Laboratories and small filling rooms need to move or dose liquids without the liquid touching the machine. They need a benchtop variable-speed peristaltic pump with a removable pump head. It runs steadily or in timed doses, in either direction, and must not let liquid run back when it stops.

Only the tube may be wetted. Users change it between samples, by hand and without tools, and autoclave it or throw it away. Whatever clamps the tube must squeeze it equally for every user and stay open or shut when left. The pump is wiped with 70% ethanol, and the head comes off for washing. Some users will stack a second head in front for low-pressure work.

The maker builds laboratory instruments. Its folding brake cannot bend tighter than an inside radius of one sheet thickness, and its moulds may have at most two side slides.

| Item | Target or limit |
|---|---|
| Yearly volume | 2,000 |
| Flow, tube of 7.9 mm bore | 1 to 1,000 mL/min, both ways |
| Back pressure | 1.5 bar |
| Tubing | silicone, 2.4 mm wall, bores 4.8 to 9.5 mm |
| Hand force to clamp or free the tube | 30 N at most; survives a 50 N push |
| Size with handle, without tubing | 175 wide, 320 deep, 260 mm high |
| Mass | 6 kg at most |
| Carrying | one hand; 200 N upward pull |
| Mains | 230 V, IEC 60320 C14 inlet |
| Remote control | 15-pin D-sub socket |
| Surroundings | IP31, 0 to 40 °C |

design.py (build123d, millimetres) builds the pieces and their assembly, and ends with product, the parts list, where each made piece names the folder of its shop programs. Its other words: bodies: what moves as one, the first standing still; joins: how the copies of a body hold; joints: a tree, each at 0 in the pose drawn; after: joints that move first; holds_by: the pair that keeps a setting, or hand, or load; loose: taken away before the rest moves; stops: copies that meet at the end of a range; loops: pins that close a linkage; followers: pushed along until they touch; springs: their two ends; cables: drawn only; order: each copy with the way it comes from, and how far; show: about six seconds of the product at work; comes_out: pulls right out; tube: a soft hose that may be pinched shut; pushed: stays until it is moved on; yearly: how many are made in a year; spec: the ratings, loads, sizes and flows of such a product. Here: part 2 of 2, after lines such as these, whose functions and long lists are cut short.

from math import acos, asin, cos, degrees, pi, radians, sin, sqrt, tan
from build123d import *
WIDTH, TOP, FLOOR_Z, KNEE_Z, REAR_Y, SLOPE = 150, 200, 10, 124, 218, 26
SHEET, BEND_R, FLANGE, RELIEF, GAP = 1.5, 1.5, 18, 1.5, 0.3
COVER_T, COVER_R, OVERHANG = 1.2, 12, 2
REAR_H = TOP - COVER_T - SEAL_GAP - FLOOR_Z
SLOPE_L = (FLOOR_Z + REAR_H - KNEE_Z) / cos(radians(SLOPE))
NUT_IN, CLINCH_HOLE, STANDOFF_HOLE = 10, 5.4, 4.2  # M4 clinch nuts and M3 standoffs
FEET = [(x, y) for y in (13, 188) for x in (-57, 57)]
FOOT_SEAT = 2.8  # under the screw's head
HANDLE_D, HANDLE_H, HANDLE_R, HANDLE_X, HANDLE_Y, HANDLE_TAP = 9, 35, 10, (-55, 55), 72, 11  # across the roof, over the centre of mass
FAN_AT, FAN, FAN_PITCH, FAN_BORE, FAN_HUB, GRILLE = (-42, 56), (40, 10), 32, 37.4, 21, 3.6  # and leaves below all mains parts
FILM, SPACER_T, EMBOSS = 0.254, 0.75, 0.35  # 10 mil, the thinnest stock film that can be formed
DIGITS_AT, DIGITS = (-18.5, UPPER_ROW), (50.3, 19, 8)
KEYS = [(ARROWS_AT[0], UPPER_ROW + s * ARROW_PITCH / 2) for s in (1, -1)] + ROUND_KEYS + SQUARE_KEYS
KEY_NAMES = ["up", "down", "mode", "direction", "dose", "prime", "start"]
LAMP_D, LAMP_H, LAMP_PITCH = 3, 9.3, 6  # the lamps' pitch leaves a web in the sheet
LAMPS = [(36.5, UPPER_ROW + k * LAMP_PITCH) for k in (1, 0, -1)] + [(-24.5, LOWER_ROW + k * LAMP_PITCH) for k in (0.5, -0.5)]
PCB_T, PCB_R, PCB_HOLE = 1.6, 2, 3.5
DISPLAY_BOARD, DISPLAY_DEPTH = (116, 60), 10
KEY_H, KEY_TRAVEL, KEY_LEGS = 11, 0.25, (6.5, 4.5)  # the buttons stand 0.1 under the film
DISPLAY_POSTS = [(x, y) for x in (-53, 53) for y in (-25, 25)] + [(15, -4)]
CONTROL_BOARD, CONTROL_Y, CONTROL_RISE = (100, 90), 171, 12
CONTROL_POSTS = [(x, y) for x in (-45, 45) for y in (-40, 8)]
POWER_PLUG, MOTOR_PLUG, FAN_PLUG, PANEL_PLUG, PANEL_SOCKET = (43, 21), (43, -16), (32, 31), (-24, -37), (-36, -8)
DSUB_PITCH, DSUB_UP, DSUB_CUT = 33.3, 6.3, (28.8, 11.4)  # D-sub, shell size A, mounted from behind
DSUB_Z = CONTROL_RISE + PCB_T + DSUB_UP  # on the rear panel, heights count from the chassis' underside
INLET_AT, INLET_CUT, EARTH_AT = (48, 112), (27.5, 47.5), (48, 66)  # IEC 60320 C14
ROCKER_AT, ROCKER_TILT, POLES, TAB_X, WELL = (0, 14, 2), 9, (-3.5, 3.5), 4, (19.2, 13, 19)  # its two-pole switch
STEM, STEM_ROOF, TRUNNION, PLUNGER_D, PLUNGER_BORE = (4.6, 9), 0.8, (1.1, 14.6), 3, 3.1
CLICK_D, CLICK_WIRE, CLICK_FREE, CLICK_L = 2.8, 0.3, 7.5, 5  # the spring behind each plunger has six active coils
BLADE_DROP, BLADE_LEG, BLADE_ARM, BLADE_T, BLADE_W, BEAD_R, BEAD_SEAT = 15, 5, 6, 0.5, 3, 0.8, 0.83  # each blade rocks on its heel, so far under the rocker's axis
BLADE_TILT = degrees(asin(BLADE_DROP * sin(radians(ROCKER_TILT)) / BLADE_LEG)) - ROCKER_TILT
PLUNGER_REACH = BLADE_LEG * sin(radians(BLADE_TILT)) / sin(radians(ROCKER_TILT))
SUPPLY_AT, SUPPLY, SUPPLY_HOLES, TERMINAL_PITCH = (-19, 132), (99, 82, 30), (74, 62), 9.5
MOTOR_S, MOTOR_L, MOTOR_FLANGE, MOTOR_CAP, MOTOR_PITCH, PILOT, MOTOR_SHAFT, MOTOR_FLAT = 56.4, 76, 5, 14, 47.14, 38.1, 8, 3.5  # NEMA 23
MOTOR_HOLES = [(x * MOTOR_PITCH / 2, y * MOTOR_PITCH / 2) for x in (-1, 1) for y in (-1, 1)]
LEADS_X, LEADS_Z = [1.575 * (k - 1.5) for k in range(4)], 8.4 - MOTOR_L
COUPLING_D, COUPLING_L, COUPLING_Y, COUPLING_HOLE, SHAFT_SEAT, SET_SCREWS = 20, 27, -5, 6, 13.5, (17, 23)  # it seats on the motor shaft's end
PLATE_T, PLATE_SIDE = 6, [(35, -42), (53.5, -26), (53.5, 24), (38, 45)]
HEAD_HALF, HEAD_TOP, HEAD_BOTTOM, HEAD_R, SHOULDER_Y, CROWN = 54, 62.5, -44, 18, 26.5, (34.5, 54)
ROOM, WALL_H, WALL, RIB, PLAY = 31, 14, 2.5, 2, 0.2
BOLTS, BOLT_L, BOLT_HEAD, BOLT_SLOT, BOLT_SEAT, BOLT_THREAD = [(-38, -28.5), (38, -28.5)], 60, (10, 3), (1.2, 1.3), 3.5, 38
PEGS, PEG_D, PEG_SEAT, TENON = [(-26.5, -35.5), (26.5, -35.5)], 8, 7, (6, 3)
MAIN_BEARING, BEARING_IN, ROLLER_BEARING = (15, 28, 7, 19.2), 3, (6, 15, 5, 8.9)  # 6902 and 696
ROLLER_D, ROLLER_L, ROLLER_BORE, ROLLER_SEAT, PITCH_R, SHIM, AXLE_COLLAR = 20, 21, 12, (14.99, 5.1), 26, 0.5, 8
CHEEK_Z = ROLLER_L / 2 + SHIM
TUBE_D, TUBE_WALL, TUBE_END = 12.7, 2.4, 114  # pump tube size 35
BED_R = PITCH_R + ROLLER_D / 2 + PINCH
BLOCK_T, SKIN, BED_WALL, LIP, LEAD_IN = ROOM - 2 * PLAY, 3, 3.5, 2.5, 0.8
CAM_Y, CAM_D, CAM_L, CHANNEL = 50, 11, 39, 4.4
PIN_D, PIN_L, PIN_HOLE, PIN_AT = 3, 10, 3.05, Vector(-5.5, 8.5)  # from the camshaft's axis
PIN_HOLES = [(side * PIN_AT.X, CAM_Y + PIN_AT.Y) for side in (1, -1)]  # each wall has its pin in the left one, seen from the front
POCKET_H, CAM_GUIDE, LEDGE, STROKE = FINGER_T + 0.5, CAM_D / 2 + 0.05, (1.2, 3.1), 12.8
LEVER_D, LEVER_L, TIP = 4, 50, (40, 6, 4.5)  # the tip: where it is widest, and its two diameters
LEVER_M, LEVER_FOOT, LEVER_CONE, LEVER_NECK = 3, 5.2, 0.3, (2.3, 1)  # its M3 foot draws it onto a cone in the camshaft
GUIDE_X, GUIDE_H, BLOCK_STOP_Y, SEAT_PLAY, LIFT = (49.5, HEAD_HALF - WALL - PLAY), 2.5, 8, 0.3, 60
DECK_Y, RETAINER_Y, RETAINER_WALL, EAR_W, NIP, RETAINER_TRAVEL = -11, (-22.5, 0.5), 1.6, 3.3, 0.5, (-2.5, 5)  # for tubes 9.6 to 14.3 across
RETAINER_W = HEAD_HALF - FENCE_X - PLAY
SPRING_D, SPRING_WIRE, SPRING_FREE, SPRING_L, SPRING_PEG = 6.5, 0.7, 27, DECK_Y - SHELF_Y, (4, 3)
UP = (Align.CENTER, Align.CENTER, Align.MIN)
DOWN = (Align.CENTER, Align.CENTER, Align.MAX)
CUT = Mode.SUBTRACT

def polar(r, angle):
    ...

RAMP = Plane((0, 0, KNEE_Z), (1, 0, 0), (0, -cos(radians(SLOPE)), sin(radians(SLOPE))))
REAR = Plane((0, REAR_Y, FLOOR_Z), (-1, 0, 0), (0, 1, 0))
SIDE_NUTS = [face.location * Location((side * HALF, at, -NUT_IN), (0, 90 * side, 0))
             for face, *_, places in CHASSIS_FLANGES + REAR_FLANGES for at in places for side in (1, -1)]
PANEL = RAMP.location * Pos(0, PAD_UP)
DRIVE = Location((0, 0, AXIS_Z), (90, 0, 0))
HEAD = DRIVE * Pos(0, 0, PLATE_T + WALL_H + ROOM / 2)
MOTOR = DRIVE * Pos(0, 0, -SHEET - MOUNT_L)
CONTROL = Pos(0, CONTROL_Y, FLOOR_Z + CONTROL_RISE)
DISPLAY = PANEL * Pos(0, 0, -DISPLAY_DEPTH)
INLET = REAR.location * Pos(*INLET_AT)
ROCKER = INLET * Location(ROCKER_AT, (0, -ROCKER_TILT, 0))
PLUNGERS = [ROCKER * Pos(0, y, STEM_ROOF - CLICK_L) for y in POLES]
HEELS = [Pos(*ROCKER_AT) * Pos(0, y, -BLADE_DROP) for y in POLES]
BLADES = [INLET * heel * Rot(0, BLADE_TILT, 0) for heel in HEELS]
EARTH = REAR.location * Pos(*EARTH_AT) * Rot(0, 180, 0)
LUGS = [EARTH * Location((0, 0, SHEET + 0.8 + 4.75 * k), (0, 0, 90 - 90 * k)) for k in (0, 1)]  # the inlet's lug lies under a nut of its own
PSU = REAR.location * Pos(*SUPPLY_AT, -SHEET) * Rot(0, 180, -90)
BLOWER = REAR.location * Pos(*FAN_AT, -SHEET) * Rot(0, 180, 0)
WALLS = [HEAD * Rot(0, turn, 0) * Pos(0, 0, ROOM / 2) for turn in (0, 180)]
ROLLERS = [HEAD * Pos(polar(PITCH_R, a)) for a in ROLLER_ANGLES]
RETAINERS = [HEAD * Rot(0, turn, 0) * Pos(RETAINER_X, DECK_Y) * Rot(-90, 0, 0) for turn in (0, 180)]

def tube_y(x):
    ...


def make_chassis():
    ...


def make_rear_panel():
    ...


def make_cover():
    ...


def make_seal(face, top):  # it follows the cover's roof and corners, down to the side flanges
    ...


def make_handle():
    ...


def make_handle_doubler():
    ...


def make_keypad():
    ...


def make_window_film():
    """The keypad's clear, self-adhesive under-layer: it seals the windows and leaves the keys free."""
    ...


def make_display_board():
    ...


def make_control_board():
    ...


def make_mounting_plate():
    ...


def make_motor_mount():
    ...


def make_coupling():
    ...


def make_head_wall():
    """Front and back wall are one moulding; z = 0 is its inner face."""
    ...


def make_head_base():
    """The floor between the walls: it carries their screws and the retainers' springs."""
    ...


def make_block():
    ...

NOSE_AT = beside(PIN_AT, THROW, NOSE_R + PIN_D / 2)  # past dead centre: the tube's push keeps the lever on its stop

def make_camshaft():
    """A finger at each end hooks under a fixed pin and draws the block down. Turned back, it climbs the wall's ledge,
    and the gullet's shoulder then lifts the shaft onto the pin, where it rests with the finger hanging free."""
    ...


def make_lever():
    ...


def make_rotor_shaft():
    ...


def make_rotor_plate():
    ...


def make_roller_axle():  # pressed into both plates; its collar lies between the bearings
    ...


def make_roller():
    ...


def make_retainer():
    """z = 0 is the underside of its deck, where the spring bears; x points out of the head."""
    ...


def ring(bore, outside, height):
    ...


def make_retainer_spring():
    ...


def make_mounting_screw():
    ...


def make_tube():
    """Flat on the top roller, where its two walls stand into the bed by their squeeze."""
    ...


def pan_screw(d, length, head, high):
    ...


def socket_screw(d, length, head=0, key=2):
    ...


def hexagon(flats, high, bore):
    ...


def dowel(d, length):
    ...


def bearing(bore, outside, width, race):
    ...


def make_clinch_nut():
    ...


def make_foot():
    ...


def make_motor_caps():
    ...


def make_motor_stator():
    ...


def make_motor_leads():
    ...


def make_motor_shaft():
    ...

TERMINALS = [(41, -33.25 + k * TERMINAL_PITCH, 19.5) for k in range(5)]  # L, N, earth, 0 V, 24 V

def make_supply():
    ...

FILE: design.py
def make_terminal_cover():
    with BuildPart() as cover, Locations((SUPPLY[0] / 2, TERMINALS[2][1], SUPPLY[2] - 0.5)):
        for length, height in ((17, 1.2), (1.2, 7)):
            Box(length, 5 * TERMINAL_PITCH + 1.5, height, align=(Align.MAX, Align.CENTER, Align.MAX))
    return cover.part


def make_fan_frame():
    """The air leaves toward -z, past the struts."""
    with BuildPart() as frame:
        with BuildSketch():
            RectangleRounded(FAN[0], FAN[0], 3.4)
            Circle(FAN_BORE / 2, mode=CUT)
            with GridLocations(FAN_PITCH, FAN_PITCH, 2, 2):
                Circle(1.75, mode=CUT)
        extrude(amount=FAN[1])
        Cylinder(FAN_HUB / 2, 2, align=UP)
        with PolarLocations((FAN_HUB + FAN_BORE) / 4, 3, -90):
            Box(10, 3.8, 2, align=UP)
    return frame.part


def make_fan_rotor():  # flat blades
    with BuildPart() as rotor, Locations((0, 0, 6)):
        Cylinder(FAN_HUB / 2, 7.2)
        with PolarLocations(FAN_HUB / 2 + 2.7, 7):
            Box(8.6, 9, 0.8, rotation=(35, 0, 0))
    return rotor.part


INLET_TABS = [(-7, -15.5), (7, -15.5), (0, -11.5), *[(x, ROCKER_AT[1] + y) for x in (TAB_X, -TAB_X) for y in POLES]]  # L, N, earth, switch in, switch out


def make_inlet():
    with BuildPart() as inlet:
        with BuildSketch():
            RectangleRounded(31, 51.5, 2)
        extrude(amount=3)
        with BuildSketch():
            RectangleRounded(INLET_CUT[0] - 0.4, INLET_CUT[1] - 0.4, 2.3)
        extrude(amount=-24)
        with BuildSketch(Plane.XY.offset(3)):
            Polygon((-12.3, -21.8), (12.3, -21.8), (12.3, -10.2), (7.3, -5.2), (-7.3, -5.2), (-12.3, -10.2), align=None)
        extrude(amount=-16.5, mode=CUT)
        with Locations(*[(x, y, -14) for x, y in INLET_TABS[:3]]):
            Box(2, 4, 15.5, align=UP)
        with Locations(*[(x, y, -24) for x, y in INLET_TABS]):
            Box(0.8, 4.8, 16)
        with Locations((*ROCKER_AT[:2], 3)):
            Box(*WELL, align=DOWN, mode=CUT)  # the rocker's well
        with Locations(ROCKER_AT):
            Cylinder(TRUNNION[0] / 2 + 0.03, TRUNNION[1] + 2 * PLAY, rotation=(90, 0, 0), mode=CUT)
        with Locations(*HEELS):  # each pole's cradle leads to one tab, its fixed contact to the other; drawn in one with the body
            with Locations((0, 0, -BEAD_R / 2)):
                Box(3 * BEAD_R, BLADE_W, BLADE_LEG, align=DOWN)
            Cylinder(BEAD_SEAT, BLADE_W, rotation=(90, 0, 0), mode=CUT)
            with Locations((0, 0, -BLADE_T / 2)), GridLocations(2 * BLADE_ARM, 0, 2, 1):  # the fixed contact, and the rest for off
                Box(2, BLADE_W, BLADE_LEG, align=DOWN)
        with BuildSketch(Plane.XY.offset(3)):  # the fuse drawer
            Rectangle(24, 8)
            Rectangle(23, 7, mode=CUT)
        extrude(amount=-1.5, mode=CUT)
        with BuildSketch(Plane.XZ):  # snaps
            edge = INLET_CUT[0] / 2
            Polygon((edge - 0.5, -SHEET - 0.1), (edge - 0.5, -SHEET - 7), (edge + 1, -SHEET - 0.1), align=None)
            mirror(about=Plane.YZ)
        extrude(amount=4, both=True)
    return inlet.part


def make_rocker():
    with BuildPart() as rocker:
        with BuildSketch(Plane.XZ):
            Polygon((-8.2, -3), (8.2, -3), (8.8, 3.2), (0, 1.8), (-8.8, 3.2), align=None)
        extrude(amount=WELL[1] / 2 - PLAY, both=True)
        Box(STEM[0], WELL[1] - 2 * PLAY, STEM[1], align=DOWN)
        Cylinder(TRUNNION[0] / 2, TRUNNION[1], rotation=(90, 0, 0))
        with Locations(*[(0, y, STEM_ROOF) for y in POLES]):
            Cylinder(PLUNGER_BORE / 2, BLADE_DROP, align=DOWN, mode=CUT)
    return rocker.part


def make_plunger():
    """z = 0 is the spring's seat; its forked foot holds the blade's bead."""
    length = PLUNGER_REACH + STEM_ROOF - CLICK_L
    with BuildPart() as plunger:
        Cylinder(PLUNGER_D / 2, length + BEAD_R, align=DOWN)
        with BuildSketch(Plane.XZ), Locations((0, -length)):
            Circle(BEAD_SEAT)
            Polygon((0, 0), polar(PLUNGER_D, -140), polar(PLUNGER_D, -40), align=None)
        extrude(amount=PLUNGER_D, both=True, mode=CUT)
    return plunger.part


def make_blade():
    """Its leg and the plunger form a toggle: past dead centre the spring throws its arm onto the fixed contact."""
    with BuildPart() as blade:
        with BuildSketch(Plane.XZ):
            for length, angle in ((BLADE_LEG, 90), (BLADE_ARM, BLADE_TILT), (BLADE_ARM, 180 - BLADE_TILT)):
                Rectangle(length, BLADE_T, rotation=angle, align=(Align.MIN, Align.CENTER))
            with Locations((0, 0), (0, BLADE_LEG)):
                Circle(BEAD_R)
        extrude(amount=BLADE_W / 2, both=True)
    return blade.part


def make_ring_terminal():
    with BuildPart() as terminal:
        with BuildSketch():
            Circle(4)
            Rectangle(9, 2.8, align=(Align.MIN, Align.CENTER))
            Circle(2.15, mode=CUT)
        extrude(amount=0.75)
        with Locations(Location((7, 0, 1.65), (0, 90, 0))):
            Cylinder(2.15, 10, align=UP)
    return terminal.part


def make_signal_socket():
    """Right-angle D-sub: z = 0 is the flange's face, y = 0 the shell's middle."""
    with BuildPart() as socket:
        Box(39.2, 2 * DSUB_UP, 10.5, align=DOWN)
        with BuildSketch() as shell:
            Trapezoid(25.4, 7.9, 80, rotation=180)
            fillet(shell.vertices(), 2)
        extrude(amount=6)
        for y, count in ((1.42, 8), (-1.42, 7)):
            with Locations((0, y, 6)), GridLocations(2.77, 0, count, 1):
                Hole(0.55, 5)
        with GridLocations(DSUB_PITCH, 0, 2, 1):
            Hole(1.5, 6)
    return socket.part


def make_jack_post():
    with BuildPart() as post:
        add(hexagon(4.75, 4.8, 2.8))
        Cylinder(1.5, 6, align=DOWN)
    return post.part


def segments():
    with BuildSketch() as bars:
        with GridLocations(12.7, 0, 4, 1):
            with Locations(*[(k * 1.1, k * 6.4) for k in (-1, 0, 1)]):
                SlotOverall(5.2, 1.3)
            with Locations(*[(x + k * 0.55, k * 3.2) for x in (-3.4, 3.4) for k in (-1, 1)]):
                SlotOverall(5.2, 1.3, rotation=80)
            with Locations((4.6, -6.4)):
                Circle(0.75)
    return bars.sketch


def make_digits():
    with BuildPart() as digits:
        Box(*DIGITS, align=UP)
        extrude(Pos(0, 0, DIGITS[2]) * segments(), -1, mode=CUT)
    return digits.part


def make_segments():
    with BuildPart() as lit:
        extrude(Pos(0, 0, DIGITS[2]) * segments(), -1)
    return lit.part


def make_lamp():
    with BuildPart() as lamp:
        Cylinder(LAMP_D / 2, LAMP_H, align=UP)
        fillet(lamp.edges().sort_by(Axis.Z)[-1], 1.2)
        Cylinder(2, LAMP_H - 4, align=UP)
    return lamp.part


def make_switch():
    x = KEY_LEGS[0] / 2
    with BuildPart() as switch:
        Box(6, 6, 3.5, align=UP)
        with Locations((0, 0, 3.5)):
            Hole(1.85, 1.3)
        with BuildSketch(Plane.XZ.offset(KEY_LEGS[1] / 2), Plane.XZ.offset(-KEY_LEGS[1] / 2)):
            Polygon((2.7, 1), (x - 0.15, 1), (x - 0.15, -3.5), (x + 0.15, -3.5), (x + 0.25, -1), (x + 0.15, 1.3), (2.7, 1.3), align=None)
            mirror(about=Plane.YZ)
        extrude(amount=0.35, both=True)
    return switch.part


def make_button():
    with BuildPart() as button:
        with Locations((0, 0, KEY_H)):
            Cylinder(1.75, KEY_H - 2.7, align=DOWN)
    return button.part


if __name__ == "__main__":
    FLIP = Rot(0, 180, 0)
    SIDES = [Location(), FLIP]
    wall, cheek, roller, retainer, spring, bolt = make_head_wall(), make_rotor_plate(), make_roller(), make_retainer(), make_retainer_spring(), make_mounting_screw()
    m3, m4, m5, tapping = pan_screw(3, 6, 5.6, 2.4), pan_screw(4, 8, 8, 3.1), pan_screw(5, 10, 9.5, 3.7), pan_screw(2.9, 13, 5.5, 2.4)
    m3_short, cap_screw, set_screw = pan_screw(3, 4, 5.6, 2.4), socket_screw(5, 40, 8.5, 4), socket_screw(4, 6)
    clinch, foot, lamp, switch, button, terminal, jack = make_clinch_nut(), make_foot(), make_lamp(), make_switch(), make_button(), make_ring_terminal(), make_jack_post()
    main_inner, main_outer = bearing(*MAIN_BEARING)
    small_inner, small_outer = bearing(*ROLLER_BEARING)
    axle, cam_pin, peg, shim = make_roller_axle(), dowel(PIN_D, PIN_L), dowel(PEG_D, 10), ring(6.1, 8.5, SHIM)
    lock_washer, nut, fan_screw = ring(4.3, 8, 0.8), hexagon(7, 3.2, 4), pan_screw(4.2, 9.5, 8, 3.5)
    short_post, long_post, washer = ring(3, STANDOFF_HOLE, DISPLAY_DEPTH), ring(3, STANDOFF_HOLE, CONTROL_RISE), ring(3.2, 7, 0.5)
    plunger, click_spring, blade = make_plunger(), ring(CLICK_D - 2 * CLICK_WIRE, CLICK_D, CLICK_L), make_blade()
    COUPLING, DSUB = DRIVE * Pos(0, 0, -COUPLING_Y), REAR.location * Pos(0, DSUB_Z)
    ENDS = [place * side for place in ROLLERS for side in SIDES]
    assembly = Compound(children=[
        Location() * make_chassis(),  # Chassis-1
        REAR.location * make_rear_panel(),  # Rear panel-1
        Location() * make_cover(),  # Cover-1
        Location() * make_seal(RAMP, SLOPE_L),  # Front seal-1
        Location() * make_seal(REAR, REAR_H),  # Rear seal-1
        *[place * Pos(0, 0, -SHEET) * FLIP * clinch for place in SIDE_NUTS],  # Clinch nut
        *[Pos(x, y, FLOOR_Z + SHEET) * clinch for x, y in FEET],  # Clinch nut
        *[place * Pos(0, 0, COVER_T) * m4 for place in SIDE_NUTS],  # Case screw
        *[Pos(x, y, FLOOR_Z - FOOT_SEAT) * FLIP * m4 for x, y in FEET],  # Case screw
        *[Pos(x, y, FLOOR_Z) * foot for x, y in FEET],  # Foot
        Pos(HANDLE_X[0], HANDLE_Y, TOP) * make_handle(),  # Handle-1
        Pos(0, HANDLE_Y, TOP - COVER_T - SHEET) * make_handle_doubler(),  # Handle doubler-1
        *[Pos(x, HANDLE_Y, TOP - COVER_T - SHEET) * FLIP * m5 for x in HANDLE_X],  # Handle screw, thread lock
        PANEL * make_window_film(),  # Window film-1
        PANEL * Pos(0, 0, SPACER_T) * make_keypad(),  # Keypad-1
        *[DISPLAY * Pos(*at) * short_post for at in DISPLAY_POSTS],  # Display standoff
        DISPLAY * Pos(0, 0, -PCB_T) * make_display_board(),  # Display board-1
        DISPLAY * Pos(*DIGITS_AT) * make_digits(),  # Display-1
        DISPLAY * Pos(*DIGITS_AT) * make_segments(),  # Display LED segments-1
        *[DISPLAY * Pos(*at) * lamp for at in LAMPS],  # LED
        *[DISPLAY * Pos(*at) * switch for at in KEYS],  # Key switch
        *[DISPLAY * Pos(*at) * button for at in KEYS],  # Key button
        *[DISPLAY * Pos(*at, -PCB_T) * FLIP * m3 for at in DISPLAY_POSTS],  # Board screw
        *[CONTROL * Pos(*at, -CONTROL_RISE) * long_post for at in CONTROL_POSTS],  # Control standoff
        CONTROL * make_control_board(),  # Control board-1
        *[CONTROL * Pos(*at, PCB_T) * m3 for at in CONTROL_POSTS],  # Board screw
        DSUB * Pos(0, 0, -SHEET) * make_signal_socket(),  # Signal socket-1
        *[DSUB * Pos(s * DSUB_PITCH / 2, 0) * jack for s in (-1, 1)],  # Jack post
        PSU * make_supply(),  # Power supply-1
        PSU * make_terminal_cover(),  # Terminal cover-1
        *[PSU * place * Pos(0, 0, -SHEET - 0.5) * washer for place in GridLocations(*SUPPLY_HOLES, 2, 2)],  # Supply washer
        *[PSU * place * Pos(0, 0, -SHEET - 0.5) * FLIP * m3_short for place in GridLocations(*SUPPLY_HOLES, 2, 2)],  # Supply screw
        BLOWER * make_fan_frame(),  # Fan frame-1
        BLOWER * make_fan_rotor(),  # Fan rotor-1
        *[BLOWER * place * Pos(0, 0, -SHEET) * FLIP * fan_screw for place in GridLocations(FAN_PITCH, FAN_PITCH, 2, 2)],  # Fan screw
        INLET * make_inlet(),  # Mains inlet-1
        ROCKER * make_rocker(),  # Mains rocker-1
        *[place * plunger for place in PLUNGERS],  # Rocker plunger
        *[place * click_spring for place in PLUNGERS],  # Rocker spring
        *[place * blade for place in BLADES],  # Contact blade
        EARTH * dowel(4, 12),  # Earth stud-1
        *[place * Pos(0, 0, -0.8) * lock_washer for place in LUGS],  # Earth washer
        *[place * terminal for place in LUGS],  # Earth terminal
        *[place * Pos(0, 0, 0.75) * nut for place in LUGS],  # Earth nut
        DRIVE * make_mounting_plate(),  # Mounting plate-1
        *[DRIVE * Pos(*at) * peg for at in PEGS],  # Locating pin
        MOTOR * make_motor_mount(),  # Motor mount-1
        MOTOR * make_motor_caps(),  # Motor caps-1
        MOTOR * make_motor_stator(),  # Motor stator-1
        MOTOR * make_motor_leads(),  # Motor leads-1
        MOTOR * make_motor_shaft(),  # Motor shaft-1
        *[MOTOR * Pos(*at, -MOTOR_FLANGE) * FLIP * cap_screw for at in MOTOR_HOLES],  # Motor screw, thread lock
        COUPLING * make_coupling(),  # Coupling-1
        *[COUPLING * Location((0, MOTOR_FLAT + 6, -z), (-90, 0, 0)) * set_screw for z in SET_SCREWS],  # Set screw, thread lock
        *[place * wall for place in WALLS],  # Head wall
        HEAD * make_head_base(),  # Head base-1
        *[place * Pos(*at, WALL_H - PEG_SEAT) * tapping for place in WALLS for at in PEGS],  # Head screw
        *[WALLS[0] * Location((*at, WALL_H - BOLT_SEAT), (0, 0, 30)) * bolt for at in BOLTS],  # Mounting screw
        *[place * Pos(*at, PLAY) * cam_pin for place, at in zip(WALLS, PIN_HOLES)],  # Cam pin
        *[place * Pos(0, 0, BEARING_IN) * main_outer for place in WALLS],  # Main bearing outer
        *[place * Pos(0, 0, BEARING_IN) * main_inner for place in WALLS],  # Main bearing inner
        HEAD * make_rotor_shaft(),  # Rotor shaft-1
        *[HEAD * side * Pos(0, 0, CHEEK_Z) * cheek for side in SIDES],  # Rotor plate
        *[place * axle for place in ROLLERS],  # Roller axle
        *[place * roller for place in ROLLERS],  # Roller
        *[place * Pos(0, 0, ROLLER_L / 2 - ROLLER_SEAT[1]) * small_outer for place in ENDS],  # Roller bearing outer
        *[place * Pos(0, 0, ROLLER_L / 2 - ROLLER_SEAT[1]) * small_inner for place in ENDS],  # Roller bearing inner
        *[place * Pos(0, 0, ROLLER_L / 2) * shim for place in ENDS],  # Roller spacer
        *[place * retainer for place in RETAINERS],  # Retainer
        *[place * Pos(0, 0, -SPRING_L) * spring for place in RETAINERS],  # Retainer spring
        HEAD * make_tube(),  # Tube-1
        HEAD * make_block(),  # Pressure block-1
        HEAD * Pos(0, CAM_Y) * make_camshaft(),  # Camshaft-1
        HEAD * Location((0, CAM_Y, 0), (0, 90, 0)) * make_lever(),  # Lever-1
    ])


def copies(name, *numbers):
    """Copies by their numbers; one number n gives 1 to n."""
    return [f"{name}-{k}" for k in (range(1, numbers[0] + 1) if len(numbers) == 1 else numbers)]


def rings(kind, k):
    return [f"{kind} bearing {race}-{k}" for race in ("outer", "inner")]


def at(place, *point):
    return [round(v, 2) for v in (place * Pos(*point)).position]


def way(place, *direction):
    return [round(v, 4) for v in (place * Pos(*direction)).position - place.position]


def made(name, material, finish, **more):
    return {name: {"folder": name.lower().replace(" ", "_"), "material": material, "finish": finish, **more}}


def thread(d, pitch, start, end, male=False):
    return {"male": male, "d": d, "pitch": pitch, "from": start, "to": end}


def put(names, direction=None, travel=30, **more):
    return {"put": [names] if isinstance(names, str) else names, **({"from": direction, "travel": travel} if direction else {}), **more}


def wire(colour, d, *points):
    return {"d": d, "finish": f"{colour} plastic", "through": [["frame", *point] for point in points]}


def act(name, moves, grip, where, by, *curve, kind="joint", hold="Chassis-1"):
    return {"act": name, kind: moves, "from": curve[0][0], "to": curve[-1][0], "grip": grip, "at": where, "hold": hold, "by": by, "curve": [list(p) for p in curve], "source": "worked"}


PX, NX, BACK, FORE, ABOVE, BELOW = [1, 0, 0], [-1, 0, 0], [0, 1, 0], [0, -1, 0], [0, 0, 1], [0, 0, -1]
OUT, IN = way(PANEL, 0, 0, 1), way(PANEL, 0, 0, -1)
S304, S303, PH = (f"stainless steel {grade}" for grade in ("304", "303", "17-4PH"))  # 17-4PH as bar aged to H1025
PPS, BLACK, STAINLESS = "PPS-GF40", "#1c1d1e plastic", "stainless steel"
STEPPER = "NEMA stepper motor 23, 56 x 76, D shaft 8, 1.9 N m"  # rated 2.8 A, run at 2.6 A
SUPPLY_UNIT, FAN_UNIT = "enclosed power supply 24 V 50 W, 2.2 A, 99 x 82 x 30", "axial fan 40 x 40 x 10, 24 V, 11 m3/h"
MAINS = f"IEC C14 inlet with fuse and two-pole rocker switch, 10 A, snap-in, 1.5 mm; rocker 3 N, its springs 0.76 N/mm, free length {CLICK_FREE} mm"  # its T 1.6 A fuse and the loose cord are not drawn
TACT, READOUT = "tactile switch 6 x 6 x 11, through-hole, 1.6 N", "LED display, four digits of 14 mm, amber, common cathode"
TABS = [at(INLET, x, y, -32) for x, y in INLET_TABS]
SCREWS = [at(PSU, *point) for point in TERMINALS]
RINGS = [at(place, 17, 0, 1.65) for place in LUGS]
MOUTHS = [at(HEAD, side * (TUBE_END - 2), tube_y(TUBE_END - 2), 0) for side in (-1, 1)]
GRIP, LEVER_TIP, BLOCK_GRIP = [0, HANDLE_Y, TOP + HANDLE_H], at(HEAD, TIP[0] + 5, CAM_Y, 0), at(HEAD, 15, HEAD_TOP - 3, BLOCK_T / 2)
CAM = [["Camshaft-1", "Cam pin-1"], ["Camshaft-1", "Cam pin-2"], ["Tube-1", "Pressure block-1"], ["Tube-1", "Roller-1"], *copies("Retainer spring", 2)]
CLICK = [*copies("Rocker spring", 2), *[[f"Rocker plunger-{k}", f"Contact blade-{k}"] for k in (1, 2)]]

product = {
    "name": "Variable-speed peristaltic pump with lever head",
    "yearly": 2000,
    "pieces": {
        **made("Chassis", S304, STAINLESS), **made("Rear panel", S304, STAINLESS), **made("Cover", S304, STAINLESS),
        **made("Handle", S304, "polished stainless steel"), **made("Handle doubler", S304, STAINLESS),
        **made("Keypad", "PET", "#566064 plastic", flexible=True), **made("Window film", "PET", "clear", flexible=True),
        **made("Display board", "FR4", "green"), **made("Control board", "FR4", "green"),
        **made("Mounting plate", S304, STAINLESS, threads=[thread(5, 0.8, [x, y, 0], [x, y, PLATE_T]) for x, y in MOTOR_HOLES + BOLTS]),
        **made("Motor mount", "aluminium 6061-T6", "aluminium"), **made("Coupling", S303, STAINLESS),
        **made("Head wall", PPS, BLACK), **made("Head base", PPS, BLACK), **made("Pressure block", PPS, BLACK),
        **made("Retainer", "acetal (POM)", BLACK), **made("Retainer spring", S304, STAINLESS),
        **made("Rotor shaft", S303, STAINLESS), **made("Rotor plate", S304, STAINLESS), **made("Roller", S303, STAINLESS),
        **made("Roller axle", S303, STAINLESS),
        **made("Camshaft", PH, STAINLESS, threads=[thread(LEVER_M, 0.5, [-LEVER_CONE, 0, 0], [-CAM_D / 2, 0, 0])]),
        **made("Lever", PH, STAINLESS, threads=[thread(LEVER_M, 0.5, [0, 0, -LEVER_CONE - LEVER_NECK[1]], [0, 0, -LEVER_FOOT], True)]),
        "Cam pin": {"bought": "hardened dowel pin 3 m6 x 10, stainless C1, ISO 8734", "material": "hardened stainless steel 420, 50 HRC", "finish": "ground steel", "grams": 0.55},
        "Mounting screw": {"bought": "slotted pan head screw M5 x 60, DIN 85, A2", "material": S304, "finish": STAINLESS, "grams": 9,
                           "threads": [thread(5, 0.8, [0, 0, BOLT_THREAD - BOLT_L], [0, 0, -BOLT_L], True)]},
        **{f"{end} seal": {"bought": "self-adhesive closed-cell EPDM foam tape 5 x 2", "material": "foam", "finish": "grey rubber", "grams": 0.3} for end in ("Front", "Rear")},
        "Tube": {"bought": "silicone pump tube, size 35, 7.9 x 2.4", "material": "silicone", "finish": "#dfe6ee translucent plastic", "tube": TUBE_D},
        "Clinch nut": {"bought": "CLINCH M4", "finish": STAINLESS}, "Case screw": {"bought": "ISO7045 M4x8", "finish": STAINLESS}, "Handle screw, thread lock": {"bought": "ISO7045 M5x10"},
        "Foot": {"bought": "rubber foot 20 x 10, screw hole M4, 9 kg", "material": "rubber", "finish": "black rubber", "grams": 3.4},
        "Display standoff": {"bought": "STANDOFF M3x10", "finish": STAINLESS}, "Control standoff": {"bought": "STANDOFF M3x12", "finish": STAINLESS}, "Board screw": {"bought": "ISO7045 M3x6"},
        "Display": {"bought": READOUT, "material": "PBT", "finish": "#30302e plastic", "grams": 8},
        "Display LED segments": {"bought": READOUT, "material": "epoxy", "finish": "#ffab1a plastic", "grams": 0.3},
        "LED": {"bought": "LED 3 mm amber 2 V 20 mA, 600 mcd, on a spacer", "material": "epoxy", "finish": "#ffab1a plastic", "grams": 0.2},
        "Key switch": {"bought": TACT, "material": "PA6", "finish": "black plastic", "grams": 0.25},
        "Key button": {"bought": TACT, "material": "POM", "finish": "black plastic", "grams": 0.1},
        "Fan frame": {"bought": FAN_UNIT, "material": "PBT", "finish": "black plastic", "grams": 9.9},
        "Fan rotor": {"bought": FAN_UNIT, "material": "PBT", "finish": "black plastic", "grams": 6.8}, "Fan screw": {"bought": "TAPPING 4.2x9.5"},
        "Signal socket": {"bought": "D-sub socket, 15 poles, right angle", "material": "PBT", "finish": "black plastic", "grams": 12,
                          "threads": [thread(3, 0.5, [x, 0, 0], [x, 0, -6]) for x in (-DSUB_PITCH / 2, DSUB_PITCH / 2)]},
        "Jack post": {"bought": "D-sub jack post M3", "material": "brass", "finish": "nickel", "grams": 1, "threads": [thread(3, 0.5, [0, 0, 0], [0, 0, -6], True)]},
        "Power supply": {"bought": SUPPLY_UNIT, "material": "aluminium", "finish": "aluminium", "grams": 230,
                         "threads": [thread(3, 0.5, list(p.position), list(p.position + (0, 0, 3))) for p in GridLocations(*SUPPLY_HOLES, 2, 2)]},
        "Terminal cover": {"bought": SUPPLY_UNIT, "material": "PC", "finish": "clear", "grams": 1.5},
        "Supply screw": {"bought": "ISO7045 M3x4"}, "Supply washer": {"bought": "ISO7089 M3"},
        "Mains inlet": {"bought": MAINS, "material": "PA6", "finish": "black plastic", "grams": 27},
        "Mains rocker": {"bought": MAINS, "material": "PC", "finish": "red plastic", "grams": 1.5},
        "Rocker plunger": {"bought": MAINS, "material": "PA6", "finish": "white plastic", "grams": 0.05},
        "Rocker spring": {"bought": MAINS, "material": "stainless spring steel 301", "finish": STAINLESS, "grams": 0.04},
        "Contact blade": {"bought": MAINS, "material": "brass, silver plated", "finish": "silver", "grams": 0.18},
        "Earth stud": {"bought": "STUD M4x12", "finish": STAINLESS}, "Earth washer": {"bought": "toothed lock washer M4, DIN 6798", "material": S304, "finish": STAINLESS, "grams": 0.2}, "Earth nut": {"bought": "ISO4032 M4"},
        "Earth terminal": {"bought": "insulated ring lug M4, 1.5 mm2", "material": "copper, tinned", "finish": "tin", "grams": 0.6},
        "Motor caps": {"bought": STEPPER, "material": "die-cast aluminium", "finish": "aluminium", "grams": 105.8},
        "Motor stator": {"bought": STEPPER, "material": "laminated steel", "finish": "black paint", "grams": 934.8},
        "Motor leads": {"bought": STEPPER, "material": "copper wire in pvc", "finish": "red plastic", "grams": 0.36},
        "Motor shaft": {"bought": STEPPER, "material": S303, "finish": "ground steel", "grams": 9.4},
        "Motor screw, thread lock": {"bought": "ISO4762 M5x40", "finish": STAINLESS}, "Set screw, thread lock": {"bought": "ISO4026 M4x6", "finish": STAINLESS}, "Locating pin": {"bought": "ISO2338 8x10", "finish": STAINLESS},
        "Head screw": {"bought": "TAPPING 2.9x13", "finish": "blackened steel"},  # blackened stainless
        **{f"{kind} bearing {race}": {"bought": f"BEARING {size}", "finish": STAINLESS}  # sealed on both sides; drawn as two rings
           for kind, size in (("Main", 6902), ("Roller", 696)) for race in ("outer", "inner")},
        "Roller spacer": {"bought": "shim washer 6 x 8.5 x 0.5, stainless", "material": S304, "finish": STAINLESS, "grams": 0.1},
    },
    "bodies": {
        "frame": ["Chassis-1"],
        # The tang has 0.3 of play in the coupling's slot, for the head's offset; both turn as one body
        "rotor": ["Rotor shaft-1", "Motor shaft-1", "Coupling-1", *copies("Set screw, thread lock", 2), *copies("Rotor plate", 2), *copies("Roller axle", 3),
                  *copies("Main bearing inner", 2), *copies("Roller bearing inner", 6), *copies("Roller spacer", 6)],
        **{f"roller {k}": [f"Roller-{k}", *copies("Roller bearing outer", 2 * k - 1, 2 * k)] for k in (1, 2, 3)},
        "block": ["Pressure block-1"], "lever": ["Camshaft-1", "Lever-1"], "tube": ["Tube-1"], "rocker": ["Mains rocker-1"], "fan": ["Fan rotor-1"],
        **{f"retainer {k}": [f"Retainer-{k}"] for k in (1, 2)},
        **{f"plunger {k}": [f"Rocker plunger-{k}"] for k in (1, 2)}, **{f"blade {k}": [f"Contact blade-{k}"] for k in (1, 2)},
        **{f"{name} button": [f"Key button-{k}"] for k, name in enumerate(KEY_NAMES, 1)},
    },
    "joins": [
        ["Rear panel-1", "Chassis-1", "weld"],  # spot welds
        # Nuts, standoffs and stud are of hardened stainless and clinch themselves in: the sheet flows into an undercut
        *[[f"Clinch nut-{k}", "Rear panel-1" if 7 <= k <= 10 else "Chassis-1", "press"] for k in range(1, 15)],
        *[[name, "Chassis-1", "press"] for name in copies("Display standoff", 5) + copies("Control standoff", 4)],
        ["Earth stud-1", "Rear panel-1", "press"], ["Mains inlet-1", "Rear panel-1", "snap"],
        ["Window film-1", "Chassis-1", "glue"], ["Keypad-1", "Window film-1", "glue"],
        *[[name, "Display board-1", "solder"] for name in ["Display-1", *copies("LED", 5), *copies("Key switch", 7)]],
        ["Signal socket-1", "Control board-1", "solder"], ["Front seal-1", "Cover-1", "glue"], ["Rear seal-1", "Cover-1", "glue"],
        *[[name, "Mounting plate-1", "press"] for name in copies("Locating pin", 2)],
        *[[f"Cam pin-{k}", f"Head wall-{k}", "glue"] for k in (1, 2)],  # bedded in epoxy on the hole's floor: a press would crack the boss
        *[[axle, plate, "press"] for axle in copies("Roller axle", 3) for plate in copies("Rotor plate", 2)],
        *[[name, "Rotor shaft-1", "press"] for name in copies("Rotor plate", 2) + copies("Main bearing inner", 2)],
        *[[f"Roller bearing outer-{k}", f"Roller-{(k + 1) // 2}", "press"] for k in range(1, 7)],
        ["Lever-1", "Camshaft-1", "glue"],  # thread lock on its foot and shank
        ["Display LED segments-1", "Display-1", "glue"],  # cast into the display by its maker
    ],
    "joints": [
        {"name": "rotor", "type": "hinge", "on": "frame", "moves": "rotor", "at": at(HEAD, 0, 0, 0), "axis": BACK},
        *[{"name": f"roller {k}", "type": "hinge", "on": "rotor", "moves": f"roller {k}", "at": at(place, 0, 0, 0), "axis": BACK} for k, place in enumerate(ROLLERS, 1)],
        # The lever raises and lowers the block through STROKE; from there it lifts out, so that the tube can pass the tall front wall
        {"name": "block", "type": "slide", "on": "frame", "moves": "block", "at": at(HEAD, 0, CAM_Y, 0), "axis": ABOVE, "range": [-SEAT_PLAY, LIFT], "after": {"lever": 180}, "comes_out": True, "holds_by": "hand"},
        {"name": "lever", "type": "hinge", "on": "block", "moves": "lever", "at": at(HEAD, 0, CAM_Y, 0), "axis": FORE, "range": [0, 180], "holds_by": ["Camshaft-1", "Cam pin-1"]},
        # The tube is clamped while the block is in, and is loose only with the block out; it bends as it is lifted
        {"name": "tube", "type": "slide", "on": "frame", "moves": "tube", "at": at(HEAD, 0, BED_R, 0), "axis": ABOVE, "range": [0, 15], "after": {"lever": 180, "block": LIFT}, "loose": True},
        *[{"name": f"retainer {k}", "type": "slide", "on": "frame", "moves": f"retainer {k}", "at": at(place, 0, 0, 0), "axis": ABOVE, "range": list(RETAINER_TRAVEL)} for k, place in enumerate(RETAINERS, 1)],
        {"name": "fan", "type": "hinge", "on": "frame", "moves": "fan", "at": at(BLOWER, 0, 0, 0), "axis": FORE},
        {"name": "rocker", "type": "hinge", "on": "frame", "moves": "rocker", "at": at(ROCKER, 0, 0, 0), "axis": ABOVE, "range": [0, 2 * ROCKER_TILT]},
        *[{"name": f"plunger {k}", "type": "slide", "on": "rocker", "moves": f"plunger {k}", "at": at(place, 0, 0, 0), "axis": way(place, 0, 0, 1), "range": [0, PLUNGER_REACH + BLADE_LEG - BLADE_DROP]} for k, place in enumerate(PLUNGERS, 1)],
        *[{"name": f"blade {k}", "type": "hinge", "on": "frame", "moves": f"blade {k}", "at": at(place, 0, 0, 0), "axis": BELOW, "range": [0, 2 * BLADE_TILT]} for k, place in enumerate(BLADES, 1)],
        *[{"name": f"{name} button", "type": "slide", "on": "frame", "moves": f"{name} button", "at": at(DISPLAY, *key, KEY_H), "axis": IN, "range": [0, KEY_TRAVEL]} for name, key in zip(KEY_NAMES, KEYS)],
    ],
    "stops": [{"joint": "lever", "at": end, "between": ["Lever-1", "Pressure block-1"]} for end in (0, 180)]
             + [{"joint": "rocker", "at": end, "between": ["Contact blade-1", "Mains inlet-1"]} for end in (0, 2 * ROCKER_TILT)],

    "loops": [{"between": [f"plunger {k}", f"blade {k}"], "at": at(place, 0, 0, BLADE_LEG), "axis": ABOVE} for k, place in enumerate(BLADES, 1)],
    "followers": [{"joint": "block", "between": ["Camshaft-1", "Cam pin-1", "Head wall-1"], "pushed": True}],
    "springs": [{"copy": f"Retainer spring-{k}", "from": ["frame", at(place, 0, 0, -SPRING_L)], "to": [f"retainer {k}", at(place, 0, 0, 0)]} for k, place in enumerate(RETAINERS, 1)]
               + [{"copy": f"Rocker spring-{k}", "from": ["rocker", at(place, 0, 0, CLICK_L)], "to": [f"plunger {k}", at(place, 0, 0, 0)]} for k, place in enumerate(PLUNGERS, 1)],
    "cables": [  # their plugs and insulated spade ends are not drawn
        *[wire(colour, 2, (TABS[k], FORE), (TABS[k + 3], BACK)) for k, colour in enumerate(("brown", "blue"))],
        *[wire(colour, 2, (TABS[k + 5], FORE), ([-28 + 4 * k, 180, 88], [0.7, 0.2, -0.7]), (SCREWS[k], ABOVE)) for k, colour in enumerate(("brown", "blue"))],
        wire("green-yellow", 2.4, (TABS[2], FORE), (RINGS[0], BELOW)),
        wire("green-yellow", 2.4, (RINGS[1], PX), (SCREWS[2], ABOVE)),
        *[wire(colour, 2, (SCREWS[k + 3], BELOW), (at(CONTROL, POWER_PLUG[0], POWER_PLUG[1] + 4 * k - 2, PCB_T), BELOW)) for k, colour in enumerate(("black", "red"))],
        *[wire(colour, 1.2, (at(BLOWER, 1.2 * k - 0.6, -FAN[0] / 2, 0.6), BELOW), (at(CONTROL, FAN_PLUG[0] + 2.5 * k - 1.25, FAN_PLUG[1], PCB_T), BELOW)) for k, colour in enumerate(("red", "black"))],
        *[wire(colour, 1.5, (at(MOTOR, LEADS_X[k], -MOTOR_S / 2 - 12, LEADS_Z), [0, 0.7, -0.7]), ([24 + 2 * k, 130, 48], [0.6, 0.7, 0.3]), (at(CONTROL, MOTOR_PLUG[0], MOTOR_PLUG[1] + 6 - 4 * k, PCB_T), BELOW))
          for k, colour in enumerate(("black", "green", "red", "blue"))],
        wire("grey", 4, (at(DISPLAY, *PANEL_SOCKET, -PCB_T), IN), ([-40, 100, 105], [0, 0.7, -0.7]), (at(CONTROL, *PANEL_PLUG, PCB_T), BELOW)),  # six cores
    ],
    "order": [
        put("Chassis-1"),
        put(copies("Clinch nut", 1, 3, 5), NX), put(copies("Clinch nut", 2, 4, 6), PX), put(copies("Clinch nut", 11, 12, 13, 14), ABOVE),
        put(copies("Control standoff", 4), BELOW), put(copies("Display standoff", 5), OUT),
        {"group": "rear", "steps": [put("Rear panel-1"), put(copies("Clinch nut", 7, 9), PX), put(copies("Clinch nut", 8, 10), NX), put("Earth stud-1", BACK)]},
        put("@rear", ABOVE, 60),
        put(copies("Foot", 4), BELOW), put(copies("Case screw", 11, 12, 13, 14), BELOW),
        {"group": "display", "steps": [put("Display board-1"), put(["Display-1", "Display LED segments-1"], OUT), put(copies("LED", 5), OUT),
                                       *[put([f"Key switch-{k}", f"Key button-{k}"], OUT) for k in range(1, 8)]]},
        put("@display", IN), put(copies("Board screw", 5), IN), put("Window film-1", OUT), put("Keypad-1", OUT),
        {"group": "control", "steps": [put("Control board-1"), put("Signal socket-1", ABOVE)]},
        put("@control", path=[[0, -8, 0], [0, 0, 15], [0, -15, 0], [0, 0, TOP]]), put(copies("Jack post", 2), BACK), put(copies("Board screw", 6, 7, 8, 9), ABOVE),
        put(["Mains inlet-1", "Mains rocker-1", *copies("Rocker plunger", 2), *copies("Rocker spring", 2), *copies("Contact blade", 2)], BACK, 40),
        put(["Fan frame-1", "Fan rotor-1"], FORE), put(copies("Fan screw", 4), BACK),
        *[put(f"Earth {name}-{k}", FORE) for k in (1, 2) for name in ("washer", "terminal", "nut")],
        put(["Power supply-1", "Terminal cover-1"], FORE), put(copies("Supply washer", 4), BACK), put(copies("Supply screw", 4), BACK),
        {"group": "plate", "steps": [put("Mounting plate-1"), put(copies("Locating pin", 2), FORE)]},
        {"group": "motor", "steps": [put([f"Motor {part}-1" for part in ("caps", "stator", "leads", "shaft")]), put("Coupling-1", FORE), put(copies("Set screw, thread lock", 2), ABOVE), put("Motor mount-1", FORE, 50)]},
        put("@motor", path=[[0, 20, 0], [0, 0, 5], [0, 40, 0], [0, 0, TOP]]), put("@plate", FORE), put(copies("Motor screw, thread lock", 4), path=[[0, 115, 0], [0, 0, TOP]]),
        {"group": "cover", "steps": [put("Cover-1"), put(["Front seal-1", "Rear seal-1"], BELOW, TOP), put("Handle-1", ABOVE), put("Handle doubler-1", BELOW), put(copies("Handle screw, thread lock", 2), BELOW)]},
        put("@cover", ABOVE, TOP), put(copies("Case screw", 1, 3, 5, 8, 10), PX), put(copies("Case screw", 2, 4, 6, 7, 9), NX),
        *[{"group": f"roller {k}", "steps": [put(f"Roller-{k}"), put(rings("Roller", 2 * k), BACK), put(f"Roller axle-{k}", FORE, 40), put(rings("Roller", 2 * k - 1), FORE),
                                             put(f"Roller spacer-{2 * k - 1}", FORE), put(f"Roller spacer-{2 * k}", BACK)]} for k in (1, 2, 3)],
        {"group": "rotor", "steps": [put("Rotor shaft-1"), put("Rotor plate-2", BACK), *[put(f"@roller {k}", FORE) for k in (1, 2, 3)], put("Rotor plate-1", FORE),
                                     put(rings("Main", 1), FORE), put(rings("Main", 2), BACK)]},
        *[{"group": f"wall {k}", "steps": [put(f"Head wall-{k}"), put(f"Cam pin-{k}", side)]} for k, side in ((1, BACK), (2, FORE))],
        {"group": "block", "steps": [put("Pressure block-1"), put("Camshaft-1", FORE, 45, turn={"at": at(HEAD, 0, CAM_Y, 0), "axis": BACK, "angle": round(NOSE_AT.get_angle(Vector(0, 1)))}), put("Lever-1", PX, 60)]},
        {"group": "head", "steps": [put("Head base-1"), put(copies("Retainer spring", 2), ABOVE), put(copies("Retainer", 2), ABOVE), put("@wall 2", BACK), put(copies("Head screw", 3, 4), BACK),
                                    put("@rotor", FORE, 70), put("Tube-1", ABOVE, 100), put("@block", FORE, 50), put("@wall 1", FORE), put(copies("Head screw", 2), FORE)]},
        put("@head", FORE), put(copies("Mounting screw", 2), FORE, 70),
    ],
    "spec": {
        # About 7.8 mL a turn with this tube: 0.8 to 1170 mL/min. The tube alone is wetted, and comes out for the autoclave.
        "size": [233, 289, 240], "grams": 5300, "volts": 230, "watts": 40, "ip": 31, "rpm": 150, "bar": 1.5, "range_c": [0, 40],
        "wetted": ["Tube-1"], "meets": ["water", "ethanol", "autoclave"], "mates": [["Motor mount-1", "NEMA 23"]],
        "flows": [{"of": "water", "bar": 1.5, "in": MOUTHS[0], "out": MOUTHS[1]}],  # a roller always pinches the bore shut
        "work": [{"drive": "rotor", "by": "motor", "out": "rotor", "travel": 360, "newtons": 800, "rated": 880}],  # the peak as a roller enters at 1.5 bar; rated: half the holding torque at 2.6 A
        "loads": [{"joint": "lever", "newtons": 50}, {"joint": "rotor", "newton_metres": 1.9}, {"on": "Handle-1", "newtons": 200, "way": ABOVE, "at": GRIP},
                  {"joint": "block", "newtons": 150}],  # the squeezed tube's push
        "acts": [
            act("lift", "bench", "Handle-1", GRIP, [], (0, 0), (1, 50), (100, 50), kind="mate"),
            act("swing the lever open", "lever", "Lever-1", LEVER_TIP, CAM, (0, 18), (5, 9), (15, -3), (35, -7), (60, -2.5), (90, 0), (180, 0.2)),
            act("lift the block out", "block", "Pressure block-1", BLOCK_GRIP, ["the guide ribs' rub"], (STROKE, 0.8), (25, 0.8), (LIFT, 0.7)),
            act("press the retainer down", "retainer 1", "Retainer-1", at(RETAINERS[0], RETAINER_W / 2 - 1, 12, RETAINER_Y[1] - DECK_Y), ["Retainer spring-1"], (0, 12.7), (RETAINER_TRAVEL[0], 15.2)),
            act("take the tube out", "tube", "Tube-1", at(HEAD, 70, tube_y(70), 0), [["Tube-1", "Retainer-1"], ["Tube-1", "Retainer-2"]], (0, 1), (3, 0.6), (15, 0.3)),
            act("lay the tube in", "tube", "Tube-1", at(HEAD, 70, tube_y(70), 0), [["Tube-1", "Retainer-1"], ["Tube-1", "Retainer-2"]], (15, 0), (3, 1), (0, 5)),
            act("set the block in", "block", "Pressure block-1", BLOCK_GRIP, ["the guide ribs' rub"], (LIFT, -0.7), (25, -0.6), (STROKE, -0.6)),
            act("swing the lever shut", "lever", "Lever-1", LEVER_TIP, CAM, (180, 0.2), (90, 0), (60, 3.5), (35, 11), (15, 13.5), (5, 9.5), (0, 2)),
            act("hose on barb", "hose barb, 9.5 over its crests", "Tube-1", MOUTHS[1], ["the silicone's stretch over the barb"], (0, 0), (4, 25), (8, 18), (15, 28), kind="mate", hold="Tube-1"),
            act("switch the mains on", "rocker", "Mains rocker-1", at(INLET, 7, 14, 4), CLICK, (0, 3), (ROCKER_TILT, 0.3), (2 * ROCKER_TILT, -2.6)),
            act("key press", "start button", "Key button-7", at(DISPLAY, *KEYS[-1], KEY_H), ["the switch's own dome", "the keypad's film over it"], (0, 0.7), (0.12, 2.8), (0.2, 2.3), (KEY_TRAVEL, 3.4)),  # the finger is on the film
        ],
    },
    "show": [{"move": {"lever": 180}, "seconds": 0.8}, {"move": {"block": LIFT}, "seconds": 0.7}, {"move": {"block": STROKE}, "seconds": 0.7},
             {"move": {"lever": 0}, "seconds": 0.8}, {"light": True, "seconds": 0.2},
             {"move": {"start button": KEY_TRAVEL}, "seconds": 0.15}, {"move": {"start button": 0}, "seconds": 0.15},
             {"move": {"rotor": 720, "fan": 2160, **{f"roller {k}": -720 * (PITCH_R / ROLLER_D * 2 + 1) for k in (1, 2, 3)}}, "seconds": 3, "steady": True}],  # the tube turns the rollers
}
